We run pool and lake trials for underwater inspection customers. We want a quadcopter that lands on water, floats, lowers a tethered underwater vehicle (ROV), reels it back in and flies home with it.

1. Two complete sets a year, ROV included. The first must reach our trial crew this season. Aim for under 25,000 dollars a set in parts and outside work.
2. Operating mass 27.2 kg with the ROV aboard.
3. Hover on 3,500 W at 44 V, for at least 7 minutes a charge.
4. It must run on 22.2 V lithium-polymer packs with AS150 sockets, which our chargers take.
5. The ROV works down to 25 m in fresh water. It must move ahead, sideways, up and down, and turn. Its camera must look 40° up and down.
6. Reel the ROV in from 25 m within 2.5 minutes.
7. With the rotors turning, the craft must stay inside 2.4 by 1.8 m, our netted landing area.
8. It must fold without tools to pass a 1 m gate either way round.
9. On flat ground it must stand with the ROV aboard and at least 20 mm clear, also in a 2 g landing.
10. One puncture must not sink it. A snagged tether must not let it pull itself under.
11. One hand-operated stop on the craft must cut everything, the ROV too. The ROV must also go dead if its link to the craft is lost.

The maker will be a small prototype firm with saws, manual and CNC mills and lathes, a router, a sheet metal corner and an electronics bench. It buys in printing, cutting, forming, casting, moulding, composites, gears, circuit boards and coatings.

# The design

**What has to be lifted, floated and landed**

The target is 27.2 kg, but my piece list comes to about 31.1 kg, so I size loads on that.

- Hover: 31.1 × 9.81 / 4 = 76 N a rotor.
- Landing at 2 g: 152 N a leg, with a side drag of 0.3, or 46 N.
- Afloat, the water carries the ROV. The hull and legs carry the other 21 kg.
- Out of the water, the 10 kg ROV pulls 98 N on its tether.

**Rotors beside the hull, not over it**

| Choice | Alternative | Why it loses |
|---|---|---|
| 700 mm propellers | 500 mm | 76 N on 0.196 m² takes 0.97 kW even ideally: 3.9 kW for four, over the target. At 700 mm it is 2.8 kW |
| H-frame, rotors at ±700, ±410 mm | Square, 820 mm pitch | Discs would reach to 60 mm from the middle and blow on the hull. Here they start at 350 mm; the hull ends at 268 |
| Celled foam hull | Solid foam | 36.4 litres at 150 kg/m³ is 5.5 kg, against about 1.2 |
| Aluminium cage tube | Carbon tube | Saves only about 0.27 kg over 5.5 m of 15 × 1 tube; the price aim decides |

The swept outline is 2 × (700 + 350) = 2,100 mm by 2 × (410 + 350) = 1,520 mm.

Each direct-drive motor (135 rpm/V) needs about 2.3 N m in hover and gives 4.5 at peak. At 0.071 N m/A that peak takes 64 A, from an 80 A controller. The shaft runs in two 6900 bearings; its head and a retaining ring under the lower bearing pass on the thrust.

**Arms that fold and legs that outreach the ROV**

Each arm pivots 359 mm from its beam's middle and swings 90° inward. A knob's 8 mm stud locks it in either position. The yokes are first turned across the arms and the blades folded back. Folded, the craft measures about 0.88 by 0.90 m.

The legs go straight through the arm ends. In a 2 g landing the fold sees 152 × 0.341 + 30 = 82 N m. The 25 × 1 arm, less its 5.5 mm bolt holes (612 mm³), then works at no more than 134 MPa, and 6061 yields at 240. The fork and tongue see about 150 MPa, an estimate to prove by loading. The 14 × 1.5 leg (167 mm³) takes 46 N × 0.65 m = 30 N m at the arm, or about 180 MPa. At the float pin's hole about 100 mm³ are left, and 46 N × 0.445 m gives some 205 MPa. That is close to the yield of 6061, so the leg is 7075.

The feet stand 660 mm below the beams and the docked ROV reaches 621.5, which leaves 38.5 mm. Foam tubes 75 mm across on the legs add buoyancy far out.

**A hull that survives a hole**

Two 50 mm foam slabs are routed from their bond faces and glued rib to rib. That shuts in 30 cells. The largest holds 101 × 107 × 90 mm, or 0.97 litres, so one flooded cell sinks the 536 × 680 mm hull by under 3 mm. It draws about 40 of its 100 mm.

**Winching without sinking the craft**

The spool carries 46 turns. Four stay on, so about 30 m pays out. A 24 V motor drives it through a self-locking 60:1 worm and a 17:68 spur pair.

Lifting 98 N takes about 118 N at the drum after friction in the fairlead. On the highest heap of turns, about 148 mm in radius, that is 17 N m. The drive is rated at 23.

At the dock the board allows 7 A, or 31 N m, to press the ROV home. On a snag, with only the inner layer of turns left, that would pull 31 / 0.112 = 277 N, more than the roughly 225 N of spare buoyancy. So away from the dock it allows only 5.3 A, or 23 / 0.112 = 205 N. At full pay-out a second magnet on the tether shuts the dock switch too, so for 7 A the count of turns must also show the dock. The motor's inertia could still wind the hull down, so the controller also brakes at 4 A under water and pays back.

A ring-shaped dock stop and a ring magnet on the tether let the ROV dock on any heading. There is no level wind. The turns heap up over the fairlead, which is sunk into the deck to clear them.

**Six thrusters round two dry tubes**

Four thrusters at 45° move the ROV ahead and sideways and turn it; two lift it. Each needs up to 0.5 N m, which its flooded motor gives without a shaft seal. Polyethylene plates carry an acrylic tube for electronics and one for the battery, clamped in rubber. A servo tilts the camera ±45° behind a dome. Foam and movable weights set the trim.

**Power and leads**

Four 9 Ah packs, two in series and two in parallel, give 44 V and 18 Ah. Hover takes about 100 A. The 256 A peak puts 128 A on plugs that bear 150.

The stop button opens the main switch. It also drops the enable signal in the tether, without which the ROV's own switch opens. If only the data failed, a steady signal would leave the ROV powered. So the power module gives it only under a pulse from the flight controller, which ends the pulse 3 s after the ROV's last data. It starts the pulse only at the dock and at the pilot's command, and then allows up to 60 s for the ROV's first data. Phase leads leave under each motor, run along the arm, loop slackly at the fold and go down to controllers on the deck. The tether's cores pass through the hollow axle to a slip ring.

**Materials and processes for two sets a year**

| Pieces | Material | Process | What it asks of the shape |
|---|---|---|---|
| Beams, arms, cage, rails | 6061 tube | saw, drill | straight pieces, cross holes |
| Legs | 7075 tube | saw, drill | one pin hole |
| Forks, tongues, yokes | 6061 | mill | two set-ups |
| Motor bases, bells, stubs | 6061 | turn, some milling | round forms |
| Deck, motor plates, caps | 6061 | laser, drill | flat |
| Cheeks, stand, stays | 5052 | laser, bend | bend radii |
| Corners, sockets, spool flanges, thruster bodies, fairings | PA12 | powder printing | no tooling |
| Hull | PVC foam | rout | cells open to the bond face |
| ROV panels | HDPE | rout, tap | deep threads |
| Equipment box | PETG | vacuum forming | draft, round corners |
| Fairlead, bushes | acetal | turn | round forms |
| Pinion; wheel | stainless; 6061 | hob | open tooth ends |

Frameless motors (stators and magnet rings), blades, packs, controllers, gearmotor, slip ring, tether, dome and penetrators are bought.

**Building and servicing it**

The lower frame, deck and hull come first, then fairlead, posts, winch, power and equipment box. The upper frame closes over them, and the beams slide onto its stubs. Arms follow, then the ROV, with the propellers last. The box lid comes off with two straps and the junction lid with four screws. Most electronic units pull off interlocking pads; the speed controllers and the winch board are screwed down.

**Check against the brief**

The changes called for below are not yet in the model that follows. The one for folded transport holds up its release, and so do the sums still open and the buyer's answer on mass and hover power.

| Need | Verdict |
|---|---|
| Two a year, this season | Served: only the box's tub and lid need a forming tool. The date isn't shown: it hangs on the suppliers' lead times, which have to be asked for |
| 25,000 dollars | Not costed: the piece list and outside work have to be priced before release. Aluminium tube, printed nylon, laser-cut plate and bought motors serve it |
| 27.2 kg | Missed: about 31.1 kg. No piece sheds 3.9 kg cheaply. For the buyer: may it stay so, at more hover power, or shall I price a lighter build? |
| 3,500 W at 44 V | Missed: 100 A × 44 V = 4,400 W. The lighter build needs 750 mm propellers too: 4,400 × (27.2 / 31.1)^1.5 × 700 / 750 = 3,360 W. Their fold has to be worked out, and the hover power measured: 4% to spare is little on an estimated 100 A |
| 7 min hover | To be tested: 18 Ah × 0.8 / 100 A = 8.6 min |
| Packs | Met: four of 22.2 V, lithium-polymer, with AS150 sockets |
| 25 m depth | Tether met, about 30 m; housings to be pressure-tested |
| ROV motion; camera ±40° | Motion to be tested; camera met, ±45° |
| Reel-in in 2.5 min | To be tested: 20 rpm on the inner layer gives 0.23 m/s, or 107 s |
| 2.4 × 1.8 m | Met: 2.10 × 1.52 m |
| Folds by hand, 1 m gate | Met by the craft: about 0.88 × 0.90 m. The cradle that must carry it through is not in the model yet |
| 20 mm ground clearance | Standing: met, 38 mm less about 5 of sag. At 2 g: to be tested, about 27 mm less the tether's stretch, as the ROV leaves its stop at about 1.8 g |
| Puncture | Met: one cell floods, or four where ribs cross, 4 × 0.97 = 3.9 of about 23 litres to spare. That costs on average 11 of about 60 mm of freeboard, and more at the flooded corner, where the list has to be worked out |
| Snag | Not shown: a steady 205 N against roughly 225 leaves under a tenth, on estimates. Both have to be measured, and the 5.3 A limit lowered if they lie closer; braking and paying back are to be tested too |
| Stop, lost link | Stop and cut tether: met by the circuit. Loss of data alone: met by the flight controller's watchdog, which drops the enable after 3 s, or 60 s from the start if no first data come |

Weak spots, all still open:

- The cage has no diagonals. It twists and costs some yaw control; how much has to be worked out before release, and its corners and tubes need a proof load. If either falls short, diagonals must go in.
- The winch holds the ROV on its stop only to about 1.8 g. At 2 g its 2 × 98 = 196 N still draw nothing off the locked drum, where docking has left 31 / 0.148 = 209 N in the tether. Only the short length below stretches, and a 2 g drop must show that this takes less than the 27 - 20 = 7 mm to spare. Otherwise the legs must be longer.
- Folded, the craft tips at about 8 to 11°, so it must be lashed down for transport. A transport cradle, broader than the folded feet but under 1 m, must take the craft before the first arm folds; its tipping angle has to be worked out.

design.py (build123d, millimetres) builds the pieces and their assembly, and ends with product, the parts list, where each made piece names the folder of its shop programs. Its other words: bodies: what moves as one, the first standing still; joins: how the copies of a body hold; joints: a tree, each at 0 in the pose drawn; stops: copies that meet at the end of a range; couples: gears, screws, belts and cables; cables: drawn only; order: each copy with the way it comes from, and how far; show: about six seconds of the product at work; stands: false if it is held, hung or bolted down; yearly: how many are made in a year; spec: the ratings, loads, sizes and flows of such a product; drives: what moves each axis; balances: it walks, flies, swims or balances. Part 1 of 5:

FILE: design.py
"""Hybrid air-water quadcopter: a floating H-frame carrier that winches a six-thruster ROV."""

import math
from functools import cache, partial

from build123d import *


ADD, CUT = Mode.ADD, Mode.SUBTRACT
BASE = (Align.CENTER, Align.CENTER, Align.MIN)
X, Y, UP = Vector(1, 0, 0), Vector(0, 1, 0), Vector(0, 0, 1)
DOWN = -UP
ALONG_X, ALONG_Y = Plane.YZ, Plane.ZX  # points on them are (y, z) and (z, x)
SIDES = (1, -1)
CORNERS = ((1, 1), (1, -1), (-1, -1), (-1, 1))


def polar(r, angle):
    return r * math.cos(math.radians(angle)), r * math.sin(math.radians(angle))


def ring(r, count, start=0):
    return [polar(r, start + 360 * k / count) for k in range(count)]


def four(x, y):
    return [(sx * x, sy * y) for sx, sy in CORNERS]


# ---- Standard sizes
CLEAR = {2.2: 2.5, 2.9: 3.2, 3: 3.4, 4: 4.5, 4.2: 4.5, 5: 5.5, 6: 6.6, 10: 10.2, 12: 12.3}
PITCH = {3: 0.5, 4: 0.7, 5: 0.8, 6: 1, 8: 1.25}
PILOT = {2.2: 1.7, 2.9: 2.2, 4.2: 3.2}
HEADS = {"ISO4762": {3: (5.5, 3, 2.5), 4: (7, 4, 3), 5: (8.5, 5, 4), 6: (10, 6, 5)},  # diameter, height, key
         "ISO7380": {3: (5.7, 1.65, 2), 4: (7.6, 2.2, 2.5), 5: (9.5, 2.75, 3), 6: (10.5, 3.3, 4)},
         "ISO10642": {4: (8.96, 2.48, 2.5), 5: (11.2, 3.1, 3)}}
LOCKNUTS = {3: (5.5, 2.4, 4), 4: (7, 3.2, 5), 5: (8, 4.7, 6.2), 6: (10, 5.2, 7)}  # across flats, hexagon, height
THIN_NUTS = {10: (16, 5), 12: (18, 6)}
SINK_D = {4: 9, 5: 11.2}  # countersinks for ISO 10642
CLINCH_D, CLINCH_H, CLINCH_HOLE, CLINCH_SHANK = 7.9, 2, 5.4, 0.9  # self-clinching nut M4
LEAD = 0.5  # lead-in chamfer
EDGE_BREAK = 0.3  # on the cut edges of pieces that are too long to tumble; it is in their programs, and is not drawn
GLUE = 0.1  # bond line on a diameter
# Every screw that goes into metal without a locknut is set with threadlocker

# ---- Carrier. Heights are from the centre line of the beams.
BEAM_Z = 1665
ROTOR_X, ROTOR_Y = 700, 410
ROTOR_ANGLES = (80, 89, 76, 75)
BEAM, ARM, BOX_WALL, BOX_R = 30, 25, 1, 1  # wall

# Arm fold; x is from the pivot, outward
KNOB_X, LOCK_R, FOLD_ANGLE = 341, 18, 90  # the knob's stud locks the fold, LOCK_R inboard of the pivot
FOLD_X = KNOB_X + LOCK_R
REACH = ROTOR_X - FOLD_X
BEAM_END, ARM_START, ARM_END = -41, 19, REACH + 39
PLUG_PLAY, PLUG_LEAD = 0.2, 1
FORK_W, FORK_END, FORK_BOLT = BEAM - 2 * BOX_WALL - PLUG_PLAY, -118, -50
FORK_SLOT, FORK_FLOOR, FORK_NOSE = 14, -27, 12.5
FORK_WINDOW = (-74, 37, 23, 8)  # centre, length, width, radius
TONGUE_W, TONGUE_T, TONGUE_END = ARM - 2 * BOX_WALL - PLUG_PLAY, FORK_SLOT - 0.1, 66
STOP_GAP = 0.05
TONGUE_TAIL, TONGUE_COLLAR, TONGUE_BOLTS, TONGUE_HOLE = FORK_FLOOR + STOP_GAP, FORK_W / 2 + STOP_GAP, (28, 56), 17
PIVOT_BORE, LOCK_D, LOCK_BORE = 6.1, 8, 8.1
LOBE_X, LOBE_ROOT_R = 9, 7.5  # the lobe with the hole that locks the folded arm
KNOB_D, KNOB_H, KNOB_NECK, KNOB_NECK_H, KNOB_SHANK = 40, 9, 16, 6, 21.5

# Motor mount and leg; x is from the rotor's axis
PLATE_L, PLATE_W, PLATE_T, PLATE_R, PLATE_HOLE = 74, 48, 5, 14, 19
MOUNT_BOLTS = [(s * 28, 0) for s in SIDES]
MOTOR_SCREWS = four(*polar(20, 60))  # four M4 on a 40 circle, reached from below on both sides of the arm
ARM_PLUG_L, ARM_PLUG_WINDOW = 78, (40, 16)
SOCKET_L, SOCKET_T, SOCKET_D, SOCKET_H = PLATE_L, 5, 20, 42
CRUSH_D, CRUSH_WALL, CRUSH_L = 10, 2, SOCKET_T + ARM - BOX_WALL  # sleeves, so that the mount bolts clamp only metal
CRUSH_HOLE, MOUNT_WASHER = CRUSH_D + 0.2, (5.3, 15, 1.2)  # ISO 7093
LEG_D, LEG_WALL, TUBE_WALL = 14, 1.5, 1
FLOAT_D, FLOAT_TOP = 75, -217
FLOAT_H = 440  # the floats end lower than the docked ROV, so that the craft stands on its four feet
FLOAT_BORE, FLOAT_PLUG_H = 50, 20  # a foam tube, which a bonded plug in each end shuts and centres on the leg
FLOAT_PLUG_D = FLOAT_BORE - 2 * GLUE
LEG_TOP, LEG_BOTTOM, LEG_HOLE = ARM / 2, FLOAT_TOP - FLOAT_H, LEG_D + 0.2  # both walls of the arm carry the leg
FLOAT_PIN_D = 4
FLOAT_PIN_HOLE = FLOAT_PIN_D + GLUE
FLOAT_PIN_Z = FLOAT_TOP + FLOAT_PIN_D / 2
FOOT_D, FOOT_T, FOOT_PLUG = 44, 3, 20

# Flight motor; z is from its underside
MOTOR_Z, MOTOR_D, MOTOR_H = ARM / 2 + PLATE_T, 81, 44
BEARING_BORE, BEARING_RACE, BEARING_D, BEARING_W = 10, 13.8, 22, 6  # 6900
BEARING_SEAT = BEARING_D - 0.01
BASE_D, BASE_T, BASE_NECK, BASE_TOP, BASE_BORE = 76, 6, 34, 33, 19
BASE_DRAIN_R, BASE_DRAIN_D = 27, 14
BASE_DRAINS = ring(BASE_DRAIN_R, 4)
LEAD_TUNNEL_H, SPLICE_D = 4.6, 13  # the phase leads leave one drain under the base, which holds them clear of the magnet can
STATOR_BORE, STATOR_YOKE, STATOR_D, STATOR_Z, STATOR_H, SLOTS = 30, 40, 72, 14, 15, 24
COIL_L, COIL_W, COIL_END = 12, 5, 4
CAN_BORE, CAN_Z, CAN_TOP, MAGNET_BORE, MAGNET_W, POLES = 77.4, 9, 35, 73, 8, 22
BELL_SPIGOT, BELL_RECESS, BELL_FLOOR, BELL_TOP, BELL_HUB = 32, 73, 37, 41, 30
BELL_WINDOWS, BELL_WINDOW_R, BELL_SPOKE, BELL_CORNER = 8, (17, 35), 4.5, 2.5
BELL_BORE = 12
SHAFT_END, SHAFT_TOP, SHAFT_HEAD, SHAFT_SEAT = -3.5, 48, 14, BELL_BORE + 0.04  # the head takes the thrust and centres the yoke
SHAFT_CLIP, CLIP_SLOT = (8, 16, 1), 1.1  # DIN 6799 8: groove, outside, thickness
HUB_SCREWS = ring(11, 4, 45)  # four M3 on a 22 circle
BASE_PROFILE = [(BEARING_SEAT / 2, 0, -LEAD), (BASE_D / 2, 0, -LEAD), (BASE_D / 2, BASE_T, -LEAD), (BASE_NECK / 2, BASE_T),
                (BASE_NECK / 2, STATOR_Z), ((STATOR_BORE - GLUE) / 2, STATOR_Z), ((STATOR_BORE - GLUE) / 2, BASE_TOP, -LEAD),
                (BEARING_SEAT / 2, BASE_TOP, -LEAD), (BEARING_SEAT / 2, BASE_TOP - BEARING_W), (BASE_BORE / 2, BASE_TOP - BEARING_W),
                (BASE_BORE / 2, BEARING_W), (BEARING_SEAT / 2, BEARING_W)]
BELL_PROFILE = [(BELL_BORE / 2, BELL_FLOOR, -LEAD), (BELL_RECESS / 2, BELL_FLOOR), (BELL_RECESS / 2, BELL_SPIGOT),
                ((CAN_BORE - GLUE) / 2, BELL_SPIGOT, -LEAD), ((CAN_BORE - GLUE) / 2, CAN_TOP), (MOTOR_D / 2, CAN_TOP),
                (MOTOR_D / 2, BELL_TOP, -2), (BELL_HUB / 2, BELL_TOP), (BELL_HUB / 2, MOTOR_H, -LEAD), (BELL_BORE / 2, MOTOR_H, -LEAD)]
SHAFT_PROFILE = [(0, SHAFT_END), (BEARING_BORE / 2, SHAFT_END, -LEAD), (BEARING_BORE / 2, BASE_TOP), (SHAFT_SEAT / 2, BASE_TOP, -0.2),
                 (SHAFT_SEAT / 2, MOTOR_H), (SHAFT_HEAD / 2, MOTOR_H), (SHAFT_HEAD / 2, SHAFT_TOP, -LEAD), (0, SHAFT_TOP)]

# Folding propeller; z is from the top of the motor
PROP_R, BLADE_PIVOT, BLADE_FOLD = 350, 38, 90
ROOT_W, ROOT_T, ROOT_L, WASHER_D, WASHER_T = 22, 8, 24, 20, 1
YOKE_W, YOKE_FOOT, YOKE_FOOT_H, YOKE_ARM_T, YOKE_PILOT = 24, 28, 6.5, 4, SHAFT_HEAD + 0.1
YOKE_SEAT = YOKE_FOOT_H + YOKE_ARM_T
YOKE_H, YOKE_BLOCK = YOKE_SEAT + ROOT_T + 2 * WASHER_T, BLADE_PIVOT - ROOT_W / 2 - 0.1
YOKE_HOLES, YOKE_HOLE_D, CAP_PLATE_T, CAP_PLATE_HUB = [(s * 20, 0) for s in SIDES], 8, 3, 32
BLADE_PIVOTS, BLADE_BORE = [(s * BLADE_PIVOT, 0) for s in SIDES], 6
SHOULDER_D, SHOULDER_L, SHOULDER_THREAD, SHOULDER_HEAD = BLADE_BORE - 0.04, 16, 9.5, (10, 4.5, 3)  # ISO 7379 6 x 16
BLADE_ROWS = [(56, 20, 0, 6, 0), (72, 32, 11, 7, 4), (96, 54, 18, 6, 11), (125, 62, 17, 5.5, 13), (180, 55, 12, 4.5, 10),  # radius, chord,
              (240, 44, 9, 3.5, 7), (300, 31, 7, 2.5, 4), (335, 21, 6, 1.8, 3), (PROP_R, 10, 6, 1.2, 3)]  # twist, thickness, sweep
FOIL = [(0.5, 0, 0), (0.42, 0.36, -0.26), (0.22, 0.6, -0.36), (0, 0.6, -0.3), (-0.25, 0.4, -0.17), (-0.5, 0, 0)]  # along the chord, upper, lower

# Cage
CAGE_X, CAGE_Y, CAGE_H, TUBE_D = 255, 330, 210, 15
NODE_D, NODE_HALF, NODE_ARM, NODE_STOP, NODE_BOLT, NODE_BOSS, NODE_GRIP = 21, 13, 34, 10, 24, 8, 24
CLIP_ALONG, DECK_CLIP_W, DECK_CLIP_T, DECK_CLIP_SCREW, DECK_CLIP_FOOT = (65, 150), 14, 2, 14, 20  # on the long and the cross tubes
TUBE_PLUG_HEAD, TUBE_PLUG_L = 2, 10
STUB_D, STUB_PLUG, STUB_FILLET, STUB_THREAD, STUB_DRILL = 16, 42, 1.5, 17, 21
STUB_BORE, STUB_BORE_L = 8, 25  # solid at its shoulder
STUB_SEAT, STUB_HOLE = STUB_D - 0.05, STUB_D + 0.5  # it passes through the hinge fork and butts on the beam's outer wall
STUB_Y = ROTOR_Y + BEAM / 2 - BOX_WALL
STUB_L = STUB_Y - CAGE_Y - NODE_HALF - STUB_FILLET
STUB_PLUG_D = TUBE_D - 2 * TUBE_WALL - GLUE
STUB_PROFILE = [(0, 0), (STUB_SEAT / 2, 0, -LEAD), (STUB_SEAT / 2, STUB_L), (STUB_PLUG_D / 2, STUB_L, STUB_FILLET),
                (STUB_PLUG_D / 2, STUB_L + STUB_PLUG, -LEAD), (0, STUB_L + STUB_PLUG)]
TIE_W, TIE_T = 5, 1
ARM_TIES, BEAM_TIE = (72, 190, REACH - 70), 150  # the last arm tie, which holds the leads down at the motor

# Hull and deck. The hull is two slabs of rigid closed-cell PVC foam, 150 kg/m3, painted black; listed as foam
HULL_L, HULL_W, HULL_R, HULL_LAYER = 536, 680, 8, 50
# Both slabs are routed out from their bond faces. Bonded rib to rib, they shut in watertight cells, so that a leak floods only one
HULL_SKIN, HULL_WALL, HULL_RIB, HULL_CELLS, HULL_CELL_R = 5, 8, 4, (5, 6), 9
HULL_PITCH = [(size - 2 * HULL_WALL + HULL_RIB) / count for size, count in zip((HULL_L, HULL_W), HULL_CELLS)]
WELL_CORE = 40  # the foam stays solid so far from the tether's way, under the mouth's flange
WELL_Y = 38  # the tether's way through the hull, under the middle of the spool
WELL = (0, WELL_Y)
FILLER_L, FILLER_W, FILLER_T, FILLER_BAR, FILLER_R = 486, 636, 20, 22, 5
FILLER_ARMS, FILLER_PAD, FILLER_SLOT = (-215, 290), 96, 12
DECK_L, DECK_W, DECK_T, DECK_NOTCH = 522, 672, 1.5, (220, 314)
DECK_UNDER = -CAGE_H + TUBE_D / 2
DECK_Z, HULL_TOP = DECK_UNDER + DECK_T, DECK_UNDER - FILLER_T
HULL_BOTTOM = HULL_TOP - 2 * HULL_LAYER
POCKETS = [(138, 215, 48, 56), (204, 215, 48, 56)]  # x, y, length, width
DECK_WINDOWS = [(-170, -122, 146, 158), (-170, 47, 146, 160), (-170, 240, 146, 74), (-128, 165, 58, 54), (-200, 165, 44, 54),
                (190, -122, 76, 96), (119, -124, 44, 130), (170, -22, 146, 54), (132, 70, 66, 110), (208, 42, 44, 54), (0, 199, 146, 224), (0, -161, 146, 300),
                *[window for s in SIDES for window in ((s * 222, -268, 42, 78), (s * 124, -270, 54, 82))]]
WINDOW_R, RELIEF_D, DECK_TAB = 8, 10, 18
STAY_W, STAY_T, STAY_FOOT, STAY_DROP, STAY_R = 110, 1.5, 26, 62, 1.5
STAY_SCREWS = four(40, 319)
SLEEVE_D, SLEEVE_BORE, SLEEVE_FLANGE, SLEEVE_FLANGE_T, TRUMPET_R = 24, 14, 84, 4, 22
SLEEVE_END, SLEEVE_NOSE_D, SLEEVE_NOSE_L, SLEEVE_THREAD_L, SLEEVE_PITCH = 33, 21, 5, 15, 1.5  # its end is so far above the hull's bottom; M24 x 1.5
SLEEVE_L, SLEEVE_SCREWS = DECK_Z - HULL_BOTTOM - SLEEVE_END, ring(37, 4, 45)
SLEEVE_THREAD = (SLEEVE_NOSE_L - SLEEVE_L, SLEEVE_NOSE_L + SLEEVE_THREAD_L - SLEEVE_L)
TRUMPET_D, TRUMPET_SPIGOT, TRUMPET_DEPTH = 50, 3, 16  # sunk into the deck, clear of the turns that heap up on the spool
SLEEVE_HOLE = SLEEVE_D + 0.5
SLEEVE_PROFILE = [(SLEEVE_BORE / 2, -SLEEVE_L, -1), (SLEEVE_NOSE_D / 2, -SLEEVE_L, -LEAD), (SLEEVE_NOSE_D / 2, SLEEVE_THREAD[0]),
                  (SLEEVE_D / 2, SLEEVE_THREAD[0], -1), (SLEEVE_D / 2, -TRUMPET_DEPTH),
                  (TRUMPET_D / 2, -TRUMPET_SPIGOT), (TRUMPET_D / 2, 0), (SLEEVE_FLANGE / 2, 0), (SLEEVE_FLANGE / 2, SLEEVE_FLANGE_T, -LEAD),
                  (SLEEVE_BORE / 2, SLEEVE_FLANGE_T, TRUMPET_R)]
# The mouth screws onto the fairlead from below. Its trumpet lies inside the hull, clear of the docked ROV's eye and of the tether's tail
MOUTH_FLANGE, MOUTH_FLANGE_T, MOUTH_HOLE, MOUTH_PILOT_L, MOUTH_NECK, MOUTH_NECK_Z = 80, 4, 58, 4, 44, 11
MOUTH_PIN_D, MOUTH_PINS = 4, ring(34, 2)  # for a pin spanner
MOUTH_CORE, MOUTH_FLOOR, MOUTH_THREAD = SLEEVE_D - SLEEVE_PITCH, SLEEVE_END - 1, (HULL_LAYER, HULL_LAYER - 14)
MOUTH_PROFILE = [(SLEEVE_BORE / 2, -MOUTH_FLANGE_T, TRUMPET_R), (MOUTH_FLANGE / 2, -MOUTH_FLANGE_T, -LEAD), (MOUTH_FLANGE / 2, 0),
                 (MOUTH_HOLE / 2 - 0.2, 0), (MOUTH_HOLE / 2 - 0.2, MOUTH_PILOT_L), (MOUTH_NECK / 2, MOUTH_NECK_Z), (MOUTH_NECK / 2, HULL_LAYER, -LEAD),
                 (MOUTH_CORE / 2, HULL_LAYER, -1), (MOUTH_CORE / 2, MOUTH_FLOOR), (SLEEVE_BORE / 2, MOUTH_FLOOR, -1)]
BUMPER_BORE, BUMPER_D, BUMPER_T = 344, 396, 5  # a ring, so that the ROV docks on any heading; the dock stop's soft facing
DOCK_STOP_H = 30  # the hard stop, of the same rigid PVC foam as the ROV's blocks
REED_D, REED_L, REED_AT = 12, 40, (0, WELL_Y + 22)  # beside the fairlead; it drops out of its pocket when the mouth is unscrewed
REED_POCKET, REED_PLAY, REED_LEAD_HOLE = REED_D + 0.5, 0.5, 9
SLACK, SLACK_X, SLACK_TAB_T, SLACK_SCREW = (16, 28, 18), -58, 3, 21  # a switch whose bar the taut tether holds down
SLACK_BAR_D, SLACK_BAR_L, SLACK_BAR_X, SLACK_BAR_Z, SLACK_LEAD_Z = 4, 60, -30, 15, 12

# Power
PACK = (155, 62, 70)
PACKS = [(176, -286, 180), (-176, -286, 0), (208, 42, -90), (-200, 165, -90)]  # x, y, the way its plug looks
PACK_PLUG_D, PACK_PLUG_L, PACK_PLUG_Z = 12, 10, 54  # an AS150 socket for each pole
MINUS, PLUS = 0, 1
PACK_POLES = {MINUS: -7, PLUS: 7}  # across the pack, in its own frame
PACK_PAD = (150, 56, 2)
WEB_T, PACK_STRAP_W, STRAP_SLOT = 1.5, 38, 3
ESC, ESC_TAB, ESC_SCREW = (82, 37, 25), (10, 3), 46
ESCS = [(172, 290), (176, -215), (-176, -215), (-172, 290)]
JUNCTION_AT, JUNCTION, JUNCTION_WALL, JUNCTION_LID_T = (190, -122), (92, 112, 42), 2, 3
JUNCTION_FEET, JUNCTION_POSTS, POST_D = [(0, s * 63) for s in SIDES], four(41, 51), 8
BAR_W, BAR_T, BAR_PITCH, BAR_SCREW = 14, 3, 13, 48
BAR_X, BAR_Z, BAR_L = {MINUS: -18, PLUS: 4}, {MINUS: 10, PLUS: 23}, {MINUS: 104, PLUS: 64}
BAR_TAPS = [BAR_PITCH * k for k in range(-3, 4)]  # string 1, controllers 2 and 3, fuses, controllers 4 and 1, string 2
FUSE_TAP, CUTOFF_INPUTS, CUTOFF_OUTPUTS = 3, BAR_TAPS[0::6], BAR_TAPS[2:5:2]
LUG_D, LUG_T, LUG_BARREL_D, LUG_BARREL = 9, 1.2, 7, (6.5, 15)
LUG_Z = {pole: z + BAR_T + LUG_BARREL_D / 2 for pole, z in BAR_Z.items()}
CUTOFF, CUTOFF_X, CUTOFF_BOSS, CUTOFF_THREAD = (34, 92, 16), 15, 10, 8
STOP_AT, STOP_HOLE = (27, 12), CLEAR[12]
STOP_D, STOP_H, STOP_THREAD, STOP_TAGS = 24, 15, 14, 19
MAIN_LEAD_D, ESC_LEAD_D, PHASES = 6, 4.5, 3  # 8 AWG and 12 AWG
LID_SEAL_T, LID_SEAL_W, LID_STOP_D, LID_STOP_H = 2, 4, 5.5, 1.4  # the stops leave the foam squeezed by 30 %
FUSE, FUSE_AT = (20, 30, 14), (22, -28)
GROMMET_D, GROMMET_HOLE, GROMMET_LIP = 10, 8, 1.5
END_PORTS = [(16.5, 28), (27.5, 28), (22, 11)]  # x, z: converter, power module, current sensor

# Winch
RAIL, RAIL_WALL, RAIL_X = 20, 1, 85
RAIL_TOP = DECK_Z + RAIL
SPACER_D, SPACER_WALL, SPACER_L = 8, 1.5, RAIL - RAIL_WALL
SPOOL_Z, SPOOL_GAP = -28, 190
SPOOL_NEAR, SPOOL_FAR = WELL_Y - SPOOL_GAP / 2, WELL_Y + SPOOL_GAP / 2
FLANGE_D, FLANGE_T, RIM_T, RIM_H, RIM_HOLES, RIM_HOLE_D = 300, 3, 3, 10, ring(140, 48) + ring(130, 48, 3.75), 4.5
SPOKES, SPOKE_W, SPOKE_R, RIB_T, RIB_H = 6, 14, (26, 93), 3, 9
SPOOL_HUB_D, SPOOL_HUB_H, SPOOL_PIN_Z, SPOOL_PIN_D = 30, 16, 10, 3
SPOOL_PIN_HOLE = SPOOL_PIN_D - 0.03
STAVE_R, STAVE_D, PEG_H = 102, 12, 11
STAVES, TIE_RODS, TIE_ROD_L = ring(STAVE_R, 12), ring(STAVE_R, 3, 90), 210
TETHER_D, COIL_TURNS, DEAD_TURNS = 7.6, (25, 21), 4  # a magnet on the tether keeps the dead turns on the drum, however the rest lie
PAY_OUT_TURNS = sum(COIL_TURNS) - DEAD_TURNS
TAIL_CLIP_T, TAIL_CLIP_TAB, TAIL_CLIP_W, TAIL_CLIP_OFF = 1.5, 2, 12, 12.5  # two lined clips hold the tether's inner end
COIL_R = [STAVE_R + (STAVE_D + TETHER_D) / 2 + k * TETHER_D * math.sin(math.radians(60)) for k in (0, 1)]
MODULE, WHEEL_TEETH, PINION_TEETH, BACKLASH, WHEEL_T, PINION_T = 2, 68, 17, 0.15, 8, 10
WHEEL_BOLTS, WHEEL_BOSS, WHEEL_WINDOW_R, WHEEL_SPOKE = ring(56, SPOKES), 12, (18, 59), 12
CLIP_BOLTS = WHEEL_BOLTS[1:3]  # the tail clips lie under these two nuts
TAIL_BEND, TAIL_END, TAIL_OFF = CLIP_BOLTS[0][1] - TAIL_CLIP_OFF, -42, TETHER_D / 2 + TAIL_CLIP_T
GEAR_CENTRES = MODULE * (WHEEL_TEETH + PINION_TEETH) / 2
WHEEL_Y = SPOOL_FAR + SPOOL_HUB_H
AXLE_D, AXLE_WALL, AXLE_BORE, AXLE_PORT_D = 12, 2, 12.1, 7
AXLE_POTTING_L = 24  # sealant round the cores, in the port and the bore behind it
BUSH_D, BUSH_L, BUSH_FLANGE, BUSH_FLANGE_T, END_FLOAT = 16, 3.8, 24, 9, 0.3
BUSH_BORE, BUSH_SEAT = AXLE_D + 0.2, BUSH_D + 0.09
BUSH_PROFILE = [(BUSH_BORE / 2, -BUSH_FLANGE_T, -LEAD), (BUSH_FLANGE / 2, -BUSH_FLANGE_T), (BUSH_FLANGE / 2, 0), (BUSH_SEAT / 2, 0),
                (BUSH_SEAT / 2, BUSH_L, -LEAD), (BUSH_BORE / 2, BUSH_L)]
CHEEK_Y = (SPOOL_NEAR - SPOOL_HUB_H - END_FLOAT - BUSH_FLANGE_T, WHEEL_Y + WHEEL_T + END_FLOAT + BUSH_FLANGE_T)  # inner faces
CHEEK_T, CHEEK_BEND_R, CHEEK_H, CHEEK_FOOT, CHEEK_SCREW = 4, 5, SPOOL_Z - RAIL_TOP, 29, 19.5
CHEEK_LEG_W, CHEEK_SLOT = 30, 3  # the slots set the spool's end float
CHEEK_TOP, CHEEK_KNEE, CHEEK_ARCH = 32, 132, 126
CHEEK_WINDOW = [(-66, -114, 6), (66, -114, 6), (16, -22, 6), (-16, -22, 6)]
CHEEK_SIDE_WINDOW = [(36, -116, 5), (70, -116, 5), (36, -48, 3)]
GEARBOX, GEARBOX_SCREWS, GEARBOX_PILOT = (58, 58, 38), four(22, 22), 22
WINCH_MOTOR_D, WINCH_MOTOR_L, WORM_OFFSET, BRAKE_D, BRAKE_L = 52, 88, 17, 42, 28
WORM_Z, MOTOR_TAIL = GEARBOX[2] / 2 + 9, GEARBOX[0] / 2 + WINCH_MOTOR_L
OUTPUT_D, OUTPUT_L, KEY_W, KEY_TOP = 10, 18.5, 3, 6.4  # key to DIN 6885
PINION_HUB, PINION_L, PINION_SCREW_Z, PINION_SCREW_L = 22, 17, 13.5, 6
PINION_PROFILE = [(OUTPUT_D / 2, 0), (MODULE * (PINION_TEETH + 2) / 2, 0), (MODULE * (PINION_TEETH + 2) / 2, PINION_T), (PINION_HUB / 2, PINION_T),
                  (PINION_HUB / 2, PINION_L, -LEAD), (OUTPUT_D / 2, PINION_L, -LEAD)]
GUARD_BORE, GUARD_T, GUARD_H, GUARD_FLOOR, GUARD_GAP = 42, 2, 20.5, 1.2, 2
HOUSING_D, HOUSING_L, HOUSING_WALL, HOUSING_END, HOUSING_BOSS = 40, 129, 2, 12, 10
HOUSING_FLANGE, HOUSING_FLANGE_T, HOUSING_SCREWS = 60, 4, ring(25, 3, 90)
HOUSING_DRAIN = 10  # underneath, where it shows the dog entering the axle
SLIP_D, SLIP_L, SLIP_FLANGE, SLIP_FLANGE_T, SLIP_STUB, SLIP_SCREWS = 25, 32, 44.5, 2.4, 9, ring(17.5, 3, 30)  # sealed 25 mm capsule
SLIP_STUB_D, SLIP_HOLE, SLIP_BACK, SLIP_GLAND_D, SLIP_GLAND_L = 7.8, 5.5, 7, 12, 8
DOG_GAP, DOG_GRIP, DOG_NOSE, DOG_BORE, DOG_PLAY, KEYWAY_W, KEYWAY_L = 6, 8, 9, 4.5, 0.25, 3, 6
# Clips outside both cheeks tie the spool to the drive cheek, so that side pull cannot draw the wheel off the pinion
AXLE_WASHER, AXLE_CLIP, AXLE_SLOT = (13, 24, 2.5), (10, 20, 1.2), 1.3  # DIN 6799 10
AXLE_CLIP_Z = CHEEK_T + END_FLOAT + AXLE_WASHER[2] + AXLE_SLOT / 2
AXLE_GROOVES = (CHEEK_Y[0] - AXLE_CLIP_Z, CHEEK_Y[1] + AXLE_CLIP_Z)
SLIP_Y = CHEEK_Y[1] + CHEEK_T + HOUSING_L
AXLE_Y = (AXLE_GROOVES[0] - 3.5, SLIP_Y - SLIP_L - SLIP_STUB - DOG_GAP)
AXLE_PROFILE = [(AXLE_D / 2 - AXLE_WALL, AXLE_Y[0]), (AXLE_D / 2, AXLE_Y[0], -LEAD), (AXLE_D / 2, AXLE_Y[1], -LEAD), (AXLE_D / 2 - AXLE_WALL, AXLE_Y[1])]
AXLE_PORT_Y = WELL_Y

# Equipment box
CASE_Y, CASE_Z = -190, -60
CASE, CASE_R, CASE_T, CASE_DRAFT, CASE_EDGE = (302, 190, 94), 34, 1.3, 4, 8  # at the rim
LID, LID_SKIRT, LID_EDGE, LID_RIM, LID_DIP = (310, 198), 16, 4, 18, 3
GASKET_T, GASKET_SQUEEZE, GASKET_W, GASKET_OVER = 4, 1.2, 6, 1.5
LID_Z = CASE[2] + GASKET_T - GASKET_SQUEEZE + CASE_T
CASE_STRAP_X, CASE_STRAP_W, BUCKLE = 83, 20, (26, 30, 9)
STAND_HALF, STAND_L, STAND_Y, STAND_T, STAND_R, STAND_FOOT = 100, 124, -180, 2, 2, 24
STAND_H, STAND_SCREW, STAND_POST, STAND_MARGIN = CASE_Z - RAIL_TOP, 50, 24, 14
STAND_TOP_WINDOW, STAND_ACCESS = (144, 84), 10
BOX_PORTS, BREATHER_PORT = [(s * 122, 25 * (k - 2.5)) for s in SIDES for k in range(6)], 8  # a gland for each lead, and the breather
GLAND_H, GLAND_THREAD, BREATHER = 22, 8, (17, 7)
TRAY, TRAY_BOSS_H = (210, 156, 2), 8
MAST_D, MAST_H = 14, 60  # lifts the compass away from the battery leads
BOARD, BOARD_AT, BOARD_SCREWS, BOARD_HOLE = (106, 60, 1.6), (-50, 42), four(48.5, 25.5), 3.2
BOARD_PLUGS = {"supply": (32, 14), "motor": (-33, 14), "encoder": (-31, -14), "switches": (30, -14), "control": (0, -24)}
AVIONICS = {"Flight controller": ((94, 44, 31), (-8, -22)), "Satellite receiver": ((40, 40, 14), (-82, -54)),  # size, place
            "Network radio": ((70, 26, 20), (10, -63)), "Tether modem": ((34, 30, 14), (-82, -10)),
            "Converter": ((74, 46, 26), (52, 46)), "Control receiver": ((24, 44, 12), (78, -52)), "Power module": ((50, 30, 14), (72, -4))}
AVIONICS_Z = {name: MAST_H * (name == "Satellite receiver") for name in AVIONICS}
RAIL_SCREWS = [STAND_Y - STAND_SCREW, STAND_Y + STAND_SCREW, CHEEK_Y[0] - CHEEK_SCREW, CHEEK_Y[1] + CHEEK_SCREW, 300]

# ---- ROV: x forward, y to its left, z from its underside.
ROV_YAW = -80
ROV_L, ROV_W, ROV_H, SIDE_T, PANEL_T = 457, 338, 254, 10, 12
INNER = ROV_W / 2 - SIDE_T
SIDE_HALF = [(185, 0, 30), (ROV_L / 2, 50, 30), (ROV_L / 2, 172, 30), (140, ROV_H, 40)]
SIDE_WINDOWS = [[(18, 42, 14), (128, 42, 14), (152, 76, 14), (152, 140, 14), (18, 140, 14)], [(176, 80, 6), (210, 104, 6), (210, 142, 6), (176, 142, 6)]]
SHELF_X, SHELF_Y, SHELF_Z, SHELF_R, SHELF_SCREWS = (62, 212), 74, 160, 16, (95, 180)
SHELF_DRAINS = [(104, 108, 36, 44), (188, 109, 24, 42)]  # under each fairing, which fills and empties through them
KEEL_L, KEEL_Z, KEEL_NOTCH, KEEL_SCREWS = 300, 8, (56, 64), (85, 130)
KEEL_WINDOWS = [(s * 100, 0, 70, 80) for s in SIDES]
EDGE_THREAD, EDGE_DRILL = 17, 21
BALLAST, BALLAST_X, BALLAST_Y, BALLAST_PITCH = (50, 40, 8), 105, 88, 20
BALLAST_AT = [(BALLAST_X, s * BALLAST_Y) for s in SIDES]
TRIM_HOLES = [at for k in (-1, 0, 1) for at in four(BALLAST_X + k * BALLAST_PITCH, BALLAST_Y)]
FAIRING_X, FAIRING_W, FAIRING_H, FAIRING_WALL, FAIRING_EDGE = (70, 212), 82, 78, 2, 13
FAIRING_BROW, FAIRING_NOSE, FAIRING_Y, FAIRING_BOSS_H = 178, 30, INNER - 1 - FAIRING_W / 2, 14
FAIRING_SCREWS = (FAIRING_X[0] + 5, FAIRING_X[1] - 5)
FAIRING_VENTS, FAIRING_VENT_D = [(x, s * 25) for x in (95, 145) for s in SIDES], 5  # for its air, on both sides of the foam
# The blocks are rigid cross-linked PVC subsea foam, 160 kg/m3, which crushes at over 20 bar and is rated to 100 m; listed as foam
FOAM_TOP, FOAM_W = FAIRING_H - FAIRING_WALL, 40
FOAM_X, FOAM_RAKE, STERN_FOAM_H, BOW_FOAM_H = (86, 154), 2 / 3, 52, 12  # deeper astern, against the lift of the dome
PAD, PAD_X, PAD_SCREW = (38, 34, 10), 102, 11
DOCK_RING_D, DOCK_RING_X, DOCK_RING_BORE, DOCK_RING_FLOOR = 28, 64, 12, 4
DOCK_RING_PROFILE = [(CLEAR[4] / 2, 0), (DOCK_RING_D / 2, 0), (DOCK_RING_D / 2, PAD[2], -1), (DOCK_RING_BORE / 2, PAD[2], -1),
                     (DOCK_RING_BORE / 2, DOCK_RING_FLOOR), (CLEAR[4] / 2, DOCK_RING_FLOOR)]
TOP_SCREWS = [s * x for s in SIDES for x in (DOCK_RING_X, PAD_X - PAD_SCREW, PAD_X + PAD_SCREW)]
LAMP_D, LAMP_L, LAMP_X, LAMP_Z, LAMP_OFF, LAMP_SCREW = 36, 64, 186, 44, 22, 9

# Pressure tubes; on a flange z is from the tube's end, outward
MAIN_D, MAIN_X, MAIN_Z = 114, (-140, 158), 180
CELL_TUBE_D, CELL_TUBE_X, CELL_TUBE_Z, ACRYLIC_WALL = 89, (-151, 111), 70, 7  # longer astern, for the battery's plugs
TUBE_LEAD, SEAT_WALL, SEAT_L = 1.5, 5.5, 23  # cast tube strays by 1 a side; it is bored true where the O-rings lie
LIP_T, SPIGOT_L, SPIGOT_PLAY, FLANGE_WALL, CAP_T = 7, 22, 0.2, 7.5, 6
PRY_W, PRY_DEPTH, CAST_PLAY = 2, 3, 3  # slots under the lip, to lever a flange out; play of what lies in the bore as cast
SEAL_CORD, SEAL_GROOVE, SEAL_DEPTH, SEAL_Z = 3, 4, 2.4, (-7, -15)
FACE_CORD, FACE_GROOVE, FACE_DEPTH, FACE_LAND, CAP_SCREW_EDGE = 2, 2.7, 1.6, 3, 4
DOME_D, DOME_WALL, DOME_LIP, DOME_LIP_T, DOME_RING_T = 94, 3, 99, 3, 6
PORTS = ring(33, 9, 90) + ring(12, 3, 30)  # tether, three thrusters, plus, minus, three thrusters; sensor, vent, lamps
CELL_PORTS = ring(16, 3, 150)  # plus, vent, minus
PORT_HEAD, PORT_HEAD_H, PORT_THREAD, PORT_BORE, PORT_CUP, PORT_CUP_L = 17, 14, 14, 6.2, 8, 10  # the tether's jacket ends in the cup
LAND_DEPTH, LAND_W, LAND_RAMP = 1, 12, 3  # the cast tubes are turned true where they are clamped
LINER_T, LINER_W, LINER_SQUEEZE, LINER_GAP = 3, 10, 0.4, 1  # the clamps shut on their ears, so that only the rubber presses on the acrylic
MAIN_CLAMP_BORE, CELL_CLAMP_BORE = [d + 2 * (LINER_T - LINER_SQUEEZE - LAND_DEPTH) for d in (MAIN_D, CELL_TUBE_D)]
CRADLE_X, CRADLE_T, CRADLE_D, CRADLE_EAR, CRADLE_SCREW, CRADLE_STRAP = 72, 10, 128, 73, 67, 4.5
CRADLE_THREAD = (10, 14)  # tapped, drilled
WING_END, WING_T, WING_SCREWS, EAR_T, CROWN = 107, 10, (84, 100), 8, 67
SADDLE_X, SADDLE_T, SADDLE_STRAP, SADDLE_EAR, SADDLE_SCREW, SADDLE_PILOT_L = 40, 14, 3.5, 60, 54, 16
SPINE = (160, 22, 5)
SPINE_Z = MAIN_Z + CROWN
EYE_D, EYE_WIRE, EYE_COLLAR, EYE_SHANK = 21, 4.5, 3, 12
EYE_Z = SPINE_Z + SPINE[2] + EYE_COLLAR + EYE_D / 2
GRIP_Z, GRIP_L, GRIP_WIRE = 296, 70, 1.6
MAGNET = (8, 12, 10)  # a ring round the tether, which the dock switch feels on any heading
MAGNET_WASHER = (*MAGNET[:2], 2)  # keeps the magnet off the stainless grip, which would eat it in salt water
MAGNET_Z = GRIP_Z + GRIP_L + MAGNET_WASHER[2]
CELL_PAD_D, CELL_PAD_T, CELL_PAD_BORE = CELL_TUBE_D - 2 * ACRYLIC_WALL, 3, 56  # soft rings that centre the battery
ROV_CELL_D = CELL_PAD_D - CAST_PLAY
ROV_CELL_L = 2 * (CELL_TUBE_X[1] - SPIGOT_L - CELL_PAD_T)
CELL_SPACER_L, CELL_SPACER_RING, CELL_SPACER_PLUG, CELL_SPACER_POST = -sum(CELL_TUBE_X), 3, 6, 10
CELL_PLUG_D, CELL_PLUG_L, CELL_PIN_D, CELL_PIN_L = 12, 26, 7, 14  # AS150
CELL_POLES = {PLUS: (7, -4), MINUS: (-7, -4)}  # y and z on the battery's rear face

# Inside the main tube; z is from its axis
RACK_X, RACK_W, RACK_T, RACK_PLUG = (MAIN_X[0] + SPIGOT_L, MAIN_X[1] - SPIGOT_L - 1), 94, 3, 8
RACK_RIB = 12
RACK_WINDOWS = [(-98, 0, 30, 80), (-19, 0, 16, 68), (8, 0, 18, 70), (118, 0, 18, 70)]
DRIVER, DRIVER_X, DRIVER_Y = (32, 6, 17), -62, (35, 21, 7, -7, -21, -35)
ROV_BOARDS = {"Terminal block": ((14, 82, 12), (-16, 0), 1), "Autopilot": ((81, 50, 16), (64, 0), 1),  # size, place, above or below
              "Computer": ((85, 56, 17), (64, 0), -1), "ROV modem": ((50, 45, 14), (-52, -19), -1), "ROV switch": ((40, 32, 14), (-62, 24), -1)}
TILT_X, TILT_ANGLE = 166, 45
SERVO_X, SERVO_Y, SERVO_T, SERVO_TAB, SERVO_TAB_Y, SERVO_SCREWS = (-17, 6), (-38, -17), 12, 6, (-22, -20.5), (-20, 9)
SPLINE_D, SPLINE_FLAT, SPLINE_END, SPLINE_PLAY, BRACKET_T, BRACKET_H = 5, 2, -12, 0.2, 5, 18
CAMERA, CAMERA_X, LENS_D, LENS_L, MOUNT_ARM = (4, 32, 32), 13, 14, 15, (-16, -10.5)

# Thruster: z toward its nose, x toward its mounting pad
VECTOR_X, VECTOR_Y, VECTOR_ANGLE, LIFT_Z = 152, 100, 45, 198
PAD_H, PAD_W, PAD_CENTRE, PAD_PITCH, PAD_DRILL = 50, 28, -5, 19, 8.5
PAD_HOLES = [(y, z + PAD_CENTRE) for y, z in four(PAD_PITCH / 2, PAD_PITCH / 2)]
DUCT_BORE, DUCT_D, DUCT_Z, POD_D = 78, 96, (-28, 20), 40
DUCT_PROFILE = [(DUCT_BORE / 2, DUCT_Z[0]), (DUCT_BORE / 2 + 2.5, DUCT_Z[0]), (DUCT_D / 2, 4, 40), (DUCT_D / 2, DUCT_Z[1], 2.5),
                (DUCT_D / 2 - 5, DUCT_Z[1], 2), (DUCT_BORE / 2, 8, 12)]
TAIL_Z, TAIL_TIP, NOSE_TIP, STRUT_T = -21, -51, 62, 3
TAIL_PROFILE = [(0, TAIL_TIP), (3, TAIL_TIP, 3), (POD_D / 2, -34, 14), (POD_D / 2, TAIL_Z), (17, TAIL_Z), (17, -32), (0, -46)]
WEB_Z, CUP_Z, CUP_WALL, STEM_D, STEM_END, STEM_NECK = (13, 16), 8, 3, 10, -10, 13
NOSE_PROFILE = [(9.5, WEB_Z[1]), (POD_D / 2, WEB_Z[1]), (POD_D / 2, 43, 30), (6, NOSE_TIP, 7), (0, NOSE_TIP), (0, 48), (9.5, 42)]
NOSE_WELL_D, NOSE_NOTCH_Z = 6.4, 39  # the screws' wells open to the side where the cone would leave them a feather edge
ARM_ANGLES, FOOT_R, FOOT_W, FOOT_Z, FOOT_SCREW_R = (45, 135, 225, 315), (36, 44), 8, (9, 17), 46.5
NOSE_SCREWS, NOSE_SEAT, WIRE_AT, THRUSTER_LEAD_D = [(0, s * 14.5) for s in SIDES], 22, (-10, 0), 6
SMALL_STATOR_D, SMALL_STATOR_Z, SMALL_SLOTS = 26, (-7, 5), 9
SMALL_CAN_D, SMALL_CAN_BORE, SMALL_CAN_Z, SMALL_CAN_END, SMALL_MAGNET_BORE, SMALL_POLES = 35, 31, (-15, 6), 3, 27, 12
SPINDLE_D, SPINDLE_TOP, SLEEVE_SEAT, SLEEVE_SEAT_L, THRUST_D, THRUST_T, THRUST_PLAY = 5, 24, 7, 4, 9.5, 1, 0.1
JOURNAL_BORE, JOURNAL_D = SPINDLE_D + 0.17, SLEEVE_SEAT + 0.08  # the bore closes to 0.1 of play; rotor and collar keep the bearings in
JOURNAL_PROFILE = [(JOURNAL_BORE / 2, -SLEEVE_SEAT_L), (JOURNAL_D / 2, -SLEEVE_SEAT_L, -0.3), (JOURNAL_D / 2, 0),
                   (THRUST_D / 2, 0), (THRUST_D / 2, THRUST_T), (JOURNAL_BORE / 2, THRUST_T)]
COLLAR_D, COLLAR_H, COLLAR_Z = 11, 6, WEB_Z[1] + THRUST_T + THRUST_PLAY
COLLAR_PROFILE = [(SPINDLE_D / 2 + 0.01, 0), (COLLAR_D / 2, 0, -0.3), (COLLAR_D / 2, COLLAR_H, -0.3), (SPINDLE_D / 2 + 0.01, COLLAR_H, -0.3)]
SCREW_D, SCREW_END_T, SCREW_FIXINGS = 76, 3, [(s * 9.5, 0) for s in SIDES]
VANES, VANE_Z, VANE_TWIST, VANE_ANGLE = 3, (-12, 4), 80, 10

# Docking
TETHER_TOP = DECK_Z - 36  # inside the fairlead, above the docked grip
DOCK_TRAVEL = BEAM_Z + HULL_BOTTOM - DOCK_STOP_H - BUMPER_T - ROV_H - PAD[2]
REED_Z = HULL_BOTTOM + HULL_LAYER  # it stands on the mouth, level with the docked magnet
MM_PER_DEGREE = math.radians(COIL_R[1])

# Threads in the deck
FRAME_SCREWS = four(CLIP_ALONG[0], CAGE_Y - DECK_CLIP_SCREW) + four(CAGE_X - DECK_CLIP_SCREW, CLIP_ALONG[1])
ESC_SCREWS = [(x + s * ESC_SCREW, y) for x, y in ESCS for s in SIDES]
JUNCTION_SCREWS = [(JUNCTION_AT[0] + x, JUNCTION_AT[1] + y) for x, y in JUNCTION_FEET]
RAIL_FIXINGS = [(s * RAIL_X, y) for y in RAIL_SCREWS for s in SIDES]

WELL_SCREWS = [(x, y + WELL_Y) for x, y in SLEEVE_SCREWS]
SLACK_SCREWS = [(SLACK_X, WELL_Y + s * SLACK_SCREW) for s in SIDES]
DECK_FIXINGS = STAY_SCREWS + WELL_SCREWS + ESC_SCREWS + JUNCTION_SCREWS + RAIL_FIXINGS + SLACK_SCREWS


# ---- Features. Each works on the part that is being built.
def outline(points, plane=Plane.XY):
    """A sketch through points (x, y); a third number rounds that corner, or chamfers it if negative."""
    with BuildSketch(plane) as sketch:
        Polygon(*[p[:2] for p in points], align=None)
        for x, y, size in [p for p in points if len(p) > 2]:
            corner = sketch.vertices().sort_by_distance((x, y, 0))[0]
            fillet(corner, size) if size > 0 else chamfer(corner, -size)
    return sketch.sketch


def mirrored(half):
    """The right half of an outline, followed by its mirror image."""
    return [*half, *[(-x, *rest) for x, *rest in reversed(half)]]


def turn(profile, mode=ADD):
    revolve(outline(profile, Plane.XZ), Axis.Z, mode=mode)


def rod(d, start, end, at=((0, 0),), plane=Plane.XY, mode=ADD):
    with Locations(*[plane.location * Pos(x, y, min(start, end)) for x, y in at]):
        Cylinder(d / 2, abs(end - start), align=BASE, mode=mode)


def holes(d, start, end, at=((0, 0),), plane=Plane.XY):
    rod(d, start, end, at, plane, CUT)


def block(x, y, z, mode=ADD):
    """A box between the limits given on each axis; a single number is a size about zero."""
    limits = [sorted(v) if isinstance(v, (tuple, list)) else (-v / 2, v / 2) for v in (x, y, z)]
    with Locations(tuple(low for low, _ in limits)):
        Box(*[high - low for low, high in limits], align=Align.MIN, mode=mode)


def slab(length, width, radius, start, end, at=((0, 0),), plane=Plane.XY, mode=ADD):
    with BuildSketch(plane.offset(min(start, end))) as sketch:
        with Locations(*at):
            RectangleRounded(length, width, radius)
    extrude(sketch.sketch, abs(end - start), mode=mode)


def cut_windows(windows, radius, start, end):
    for x, y, length, width in windows:
        slab(length, width, radius, start, end, [(x, y)], mode=CUT)


def hexagon(flats, start, end, mode=ADD):
    with BuildSketch(Plane.XY.offset(start)) as sketch:
        RegularPolygon(flats / 2, 6, major_radius=False)
    extrude(sketch.sketch, end - start, mode=mode)


def lead_in(d, z, way, plane=Plane.XY):
    """Chamfers the mouth of a bore at z that opens toward way (1 or -1)."""
    with Locations(plane.location * Pos(0, 0, z) * Rot(90 + 90 * way, 0, 0)):
        Cone(d / 2 + LEAD, d / 2, LEAD, align=BASE, mode=CUT)


def countersinks(m, z, at):
    """For countersunk heads, in the upper face at z."""
    with Locations(*[Pos(x, y, z) * Rot(180, 0, 0) for x, y in at]):
        Cone(SINK_D[m] / 2, CLEAR[m] / 2, (SINK_D[m] - CLEAR[m]) / 2, align=BASE, mode=CUT)


def groove(root, width, z, outside):
    turn([(root / 2, z - width / 2), (outside, z - width / 2), (outside, z + width / 2), (root / 2, z + width / 2)], CUT)


def tapped(m, start, way, thread, drill, at=((0, 0),), plane=Plane.XY):
    """Blind tapped holes that go in from start, toward way (1 or -1)."""
    holes(m, start, start + way * thread, at, plane)
    holes(m - PITCH[m], start, start + way * drill, at, plane)


def spoke_windows(count, radii, spoke, corner, z):
    """The windows of a spoked wheel; the first spoke lies along x."""
    with BuildSketch(Plane.XY.offset(z)) as sketch:
        Circle(radii[1])
        Circle(radii[0], mode=CUT)
        with PolarLocations(radii[1] / 2, count):
            Rectangle(radii[1] + 2, spoke, mode=CUT)
        fillet(sketch.vertices(), corner)
    return sketch.sketch


def gear_outline(teeth):
    """Involute teeth of 20 degrees, the first on the x axis."""
    pitch = MODULE * teeth / 2
    base, root, tip = pitch * math.cos(math.radians(20)), pitch - 1.25 * MODULE, pitch + MODULE

    def involute(r):
        pressure = math.acos(min(base / r, 1))
        return math.tan(pressure) - pressure

    def half(r):
        return math.degrees((math.pi * MODULE / 2 - BACKLASH) / (2 * pitch) + involute(pitch) - involute(r))

    start = root + 0.38 * MODULE
    radii = [max(base, start) + (tip - max(base, start)) * f for f in (0, 0.45, 1)]
    foot = half(start) + math.degrees(0.28 * MODULE / root)
    with BuildSketch() as tooth:
        with BuildLine():
            for s in SIDES:
                ThreePointArc(*[polar(r, s * half(r)) for r in radii])
                Polyline((root - 1, 0), polar(root - 0.02, s * foot), *[polar(r, s * half(r)) for r in sorted({start, radii[0]})])
            Line(polar(tip, -half(tip)), polar(tip, half(tip)))
        make_face()
    with BuildSketch() as sketch:
        Circle(root)
        with PolarLocations(0, teeth):
            add(tooth.sketch)
    return sketch.sketch


def square_tube(size, wall, start, end):
    slab(size, size, BOX_R, start, end, plane=ALONG_X)
    block((start, end), size - 2 * wall, size - 2 * wall, CUT)


def round_tube(d, wall, start, end):
    rod(d, start, end)
    holes(d - 2 * wall, start, end)


def band(inside, thickness, width):
    """A closed strap in the y-z plane round the sketch inside."""
    with BuildSketch(ALONG_X) as sketch:
        add(inside)
        offset(amount=thickness)
        add(inside, mode=CUT)
    extrude(sketch.sketch, width / 2, both=True)


# ---- Standard parts
@cache
def make_screw(name):
    kind, size = name.split()
    d, length = map(float, size.lstrip("M").split("x"))
    with BuildPart() as screw:
        if kind == "TAPPING":
            turn([(0, -length), (0.1 * d, -length), (d / 2, 0.8 * d - length), (d / 2, 0), (0.95 * d, 0), (0.95 * d, 0.48 * d), (0.62 * d, 0.83 * d), (0, 0.83 * d)])
            block(d, 0.22 * d, (0.4 * d, d), CUT)
            block(0.22 * d, d, (0.4 * d, d), CUT)
        elif kind == "ISO4026":
            rod(d, -length, 0)
            hexagon(d / 2, -0.39 * d, 0, CUT)
        else:
            head, high, key = HEADS[kind][d]
            crown = {"ISO4762": [(d / 2, 0), (head / 2, 0), (head / 2, high, -0.1 * high), (0, high)],
                     "ISO7380": [(d / 2, 0), (head / 2, 0), (head / 2, 0.15 * high), (0.42 * head, 0.55 * high), (0.24 * head, high), (0, high)],
                     "ISO10642": [(d / 2, -high), (head / 2, 0), (0, 0)]}[kind]
            turn([(0, -length), (d / 2, -length, -0.1 * d), *crown])
            hexagon(key, crown[-1][1] - 0.55 * high, crown[-1][1], CUT)
    return screw.part


def make_shoulder_screw():
    head, high, key = SHOULDER_HEAD
    with BuildPart() as screw:
        turn([(0, -SHOULDER_L - SHOULDER_THREAD), (2.5, -SHOULDER_L - SHOULDER_THREAD, -LEAD), (2.5, -SHOULDER_L), (SHOULDER_D / 2, -SHOULDER_L),
              (SHOULDER_D / 2, 0), (head / 2, 0), (head / 2, high, -LEAD), (0, high)])
        hexagon(key, high / 2, high, CUT)
    return screw.part


@cache
def make_locknut(m):
    flats, body, high = LOCKNUTS[m]
    with BuildPart() as nut:
        hexagon(flats, 0, body)
        rod(0.9 * flats, body, high)
        holes(m, 0, high)
    return nut.part


def make_thin_nut(m):
    with BuildPart() as nut:
        hexagon(THIN_NUTS[m][0], 0, THIN_NUTS[m][1])
        holes(m, 0, THIN_NUTS[m][1])
    return nut.part


def make_clinch_nut():
    with BuildPart() as nut:
        rod(CLINCH_D, 0, CLINCH_H)
        rod(CLINCH_HOLE, -CLINCH_SHANK, 0)
        holes(4, -CLINCH_SHANK, CLINCH_H)
    return nut.part


def make_grommet():
    with BuildPart() as grommet:
        rod(GROMMET_HOLE, 0.5, 1.5)  # the membrane that closes on the lead, drawn unpierced
        turn([(MAIN_LEAD_D / 2, -GROMMET_LIP), (GROMMET_D / 2, -GROMMET_LIP, 1), (GROMMET_D / 2, 0), (GROMMET_HOLE / 2, 0), (GROMMET_HOLE / 2, JUNCTION_WALL),
              (GROMMET_D / 2, JUNCTION_WALL), (GROMMET_D / 2, JUNCTION_WALL + GROMMET_LIP, 1), (MAIN_LEAD_D / 2, JUNCTION_WALL + GROMMET_LIP)])
    return grommet.part


def make_lug():
    """Crimped on its lead, which comes from +x."""
    with BuildPart() as lug:
        rod(LUG_D, 0, LUG_T)
        block((0, LUG_BARREL[0] + 2), LUG_BARREL_D - 2, (0, LUG_T))
        rod(LUG_BARREL_D, *LUG_BARREL, [(0, LUG_BARREL_D / 2)], ALONG_X)
        holes(CLEAR[4], 0, LUG_T)
    return lug.part


def make_ring(bore, outside, width):
    """A washer, a spacer, or one ring of a bearing."""
    with BuildPart() as part:
        round_tube(outside, (outside - bore) / 2, 0, width)
    return part.part


def make_pin(d, start, end):
    with BuildPart() as pin:
        rod(d, start, end)
    return pin.part


def make_o_ring(bore, cord):
    with BuildPart() as seal:
        Torus((bore + cord) / 2, cord / 2)
    return seal.part


def make_clip(root, outside, thickness):
    with BuildPart() as clip:
        round_tube(outside, (outside - root) / 2, 0, thickness)
        block((0, outside), 0.86 * root, (0, thickness), CUT)
    return clip.part


def make_gland():
    with BuildPart() as gland:
        rod(12, -GLAND_THREAD, 5.5)
        hexagon(15, 0, 3.5)
        turn([(0, 5.5), (8.35, 5.5), (8.35, 16.5), (6, GLAND_H), (0, GLAND_H)])
        holes(6.5, -GLAND_THREAD, GLAND_H - 8)  # beyond this its seal is shut on the lead, and is drawn solid
    return gland.part


def make_breather():
    """Its membrane passes air and stops water, so that the barometer in the box reads the air outside."""
    flats, high = BREATHER
    with BuildPart() as vent:
        rod(12, -GLAND_THREAD, high)
        hexagon(flats, 0, high / 2)
        holes(6, -GLAND_THREAD, high - 1)  # the membrane across it is not drawn
        block(flats, 3, (high - 3, high - 1.5), CUT)
    return vent.part


def make_stop_button():
    with BuildPart() as button:
        turn([(0, -STOP_THREAD), (6, -STOP_THREAD), (6, 0), (9, 0), (9, 3), (5, 3), (5, 8), (STOP_D / 2, 8), (STOP_D / 2, STOP_H, 5), (0, STOP_H)])
        block(6, 1, (-STOP_TAGS, -STOP_THREAD))
    return button.part


def make_module(size):
    """A cased or potted electronic unit."""
    with BuildPart() as unit:
        slab(size[0], size[1], 2, 0, size[2])
    return unit.part


# ---- Beams and folding arms
BEAM_HALF = FOLD_X + BEAM_END
BEAM_BOLTS = [(s * (FOLD_X + FORK_BOLT), 0) for s in SIDES]
ARM_SLEEVES = [(REACH + x, 0) for x, _ in MOUNT_BOLTS]
ARM_BOLTS = [(x, 0) for x in TONGUE_BOLTS] + ARM_SLEEVES
FORK_PLAN = [(FORK_END, -FORK_W / 2, -PLUG_LEAD), (FORK_NOSE, -FORK_W / 2, FORK_NOSE), (FORK_NOSE, FORK_W / 2, FORK_NOSE), (FORK_END, FORK_W / 2, -PLUG_LEAD)]
TONGUE_PLAN = [(TONGUE_TAIL, TONGUE_TAIL, -TONGUE_TAIL), (LOBE_X, TONGUE_TAIL, 2), (LOBE_X, -TONGUE_W / 2, LOBE_ROOT_R), (TONGUE_END, -TONGUE_W / 2, -PLUG_LEAD),
               (TONGUE_END, TONGUE_W / 2, -PLUG_LEAD), (TONGUE_TAIL, TONGUE_W / 2)]
LOCK_AT = [(-LOCK_R, 0)]
LOCK_HOLES = [*LOCK_AT, polar(LOCK_R, 180 + FOLD_ANGLE)]  # straight, folded


def make_beam():
    with BuildPart() as beam:
        square_tube(BEAM, BOX_WALL, -BEAM_HALF, BEAM_HALF)
        holes(CLEAR[5], -BEAM, BEAM, BEAM_BOLTS)
        holes(CLEAR[6], 0, BEAM, [(0, s * CAGE_X) for s in SIDES], ALONG_Y)
        holes(STUB_HOLE, -BEAM, 0, [(0, s * CAGE_X) for s in SIDES], ALONG_Y)
    return beam.part


def make_arm():
    with BuildPart() as arm:
        square_tube(ARM, BOX_WALL, ARM_START, ARM_END)
        holes(CLEAR[5], -ARM, ARM, ARM_BOLTS)
        holes(CRUSH_HOLE, -ARM, 0, ARM_SLEEVES)
        holes(LEG_HOLE, -ARM, ARM, [(REACH, 0)])
    return arm.part


def make_hinge_fork():
    """The pivot bolt draws the ears onto the tongue. The knob's stud passes the upper ear and the tongue, and screws into the lower ear."""
    with BuildPart() as fork:
        extrude(outline(FORK_PLAN), BEAM / 2, both=True)
        for s in SIDES:
            block((FORK_END, BEAM_END), BEAM, (s * FORK_W / 2, s * BEAM), CUT)
        block((FORK_FLOOR, BEAM), BEAM, FORK_SLOT, CUT)
        slab(*FORK_WINDOW[1:], -BEAM, BEAM, [(FORK_WINDOW[0], 0)], mode=CUT)
        holes(PIVOT_BORE, -BEAM, BEAM)
        holes(LOCK_BORE, 0, BEAM, LOCK_AT)
        holes(LOCK_D, -BEAM, 0, LOCK_AT)
        holes(CLEAR[5], -BEAM, BEAM, [(FORK_BOLT, 0)])
        holes(STUB_D, -BEAM, BEAM, [(0, CAGE_X - FOLD_X)], ALONG_Y)
    return fork.part


def make_hinge_tongue():
    """Its tail's square corner stops the arm straight and its collar stops it folded, each with a hole in line for the knob."""
    with BuildPart() as tongue:
        extrude(outline(TONGUE_PLAN), ARM / 2, both=True)
        for s in SIDES:
            block((TONGUE_TAIL, TONGUE_COLLAR), 3 * ARM, (s * TONGUE_T / 2, s * ARM), CUT)
            block((ARM_START, TONGUE_END), ARM, (s * TONGUE_W / 2, s * ARM), CUT)
        holes(PIVOT_BORE, -ARM, ARM)
        holes(LOCK_BORE, -ARM, ARM, LOCK_HOLES)
        holes(CLEAR[5], -ARM, ARM, [(x, 0) for x in TONGUE_BOLTS])
        holes(TONGUE_HOLE, -ARM, ARM, [(sum(TONGUE_BOLTS) / 2, 0)])
    return tongue.part
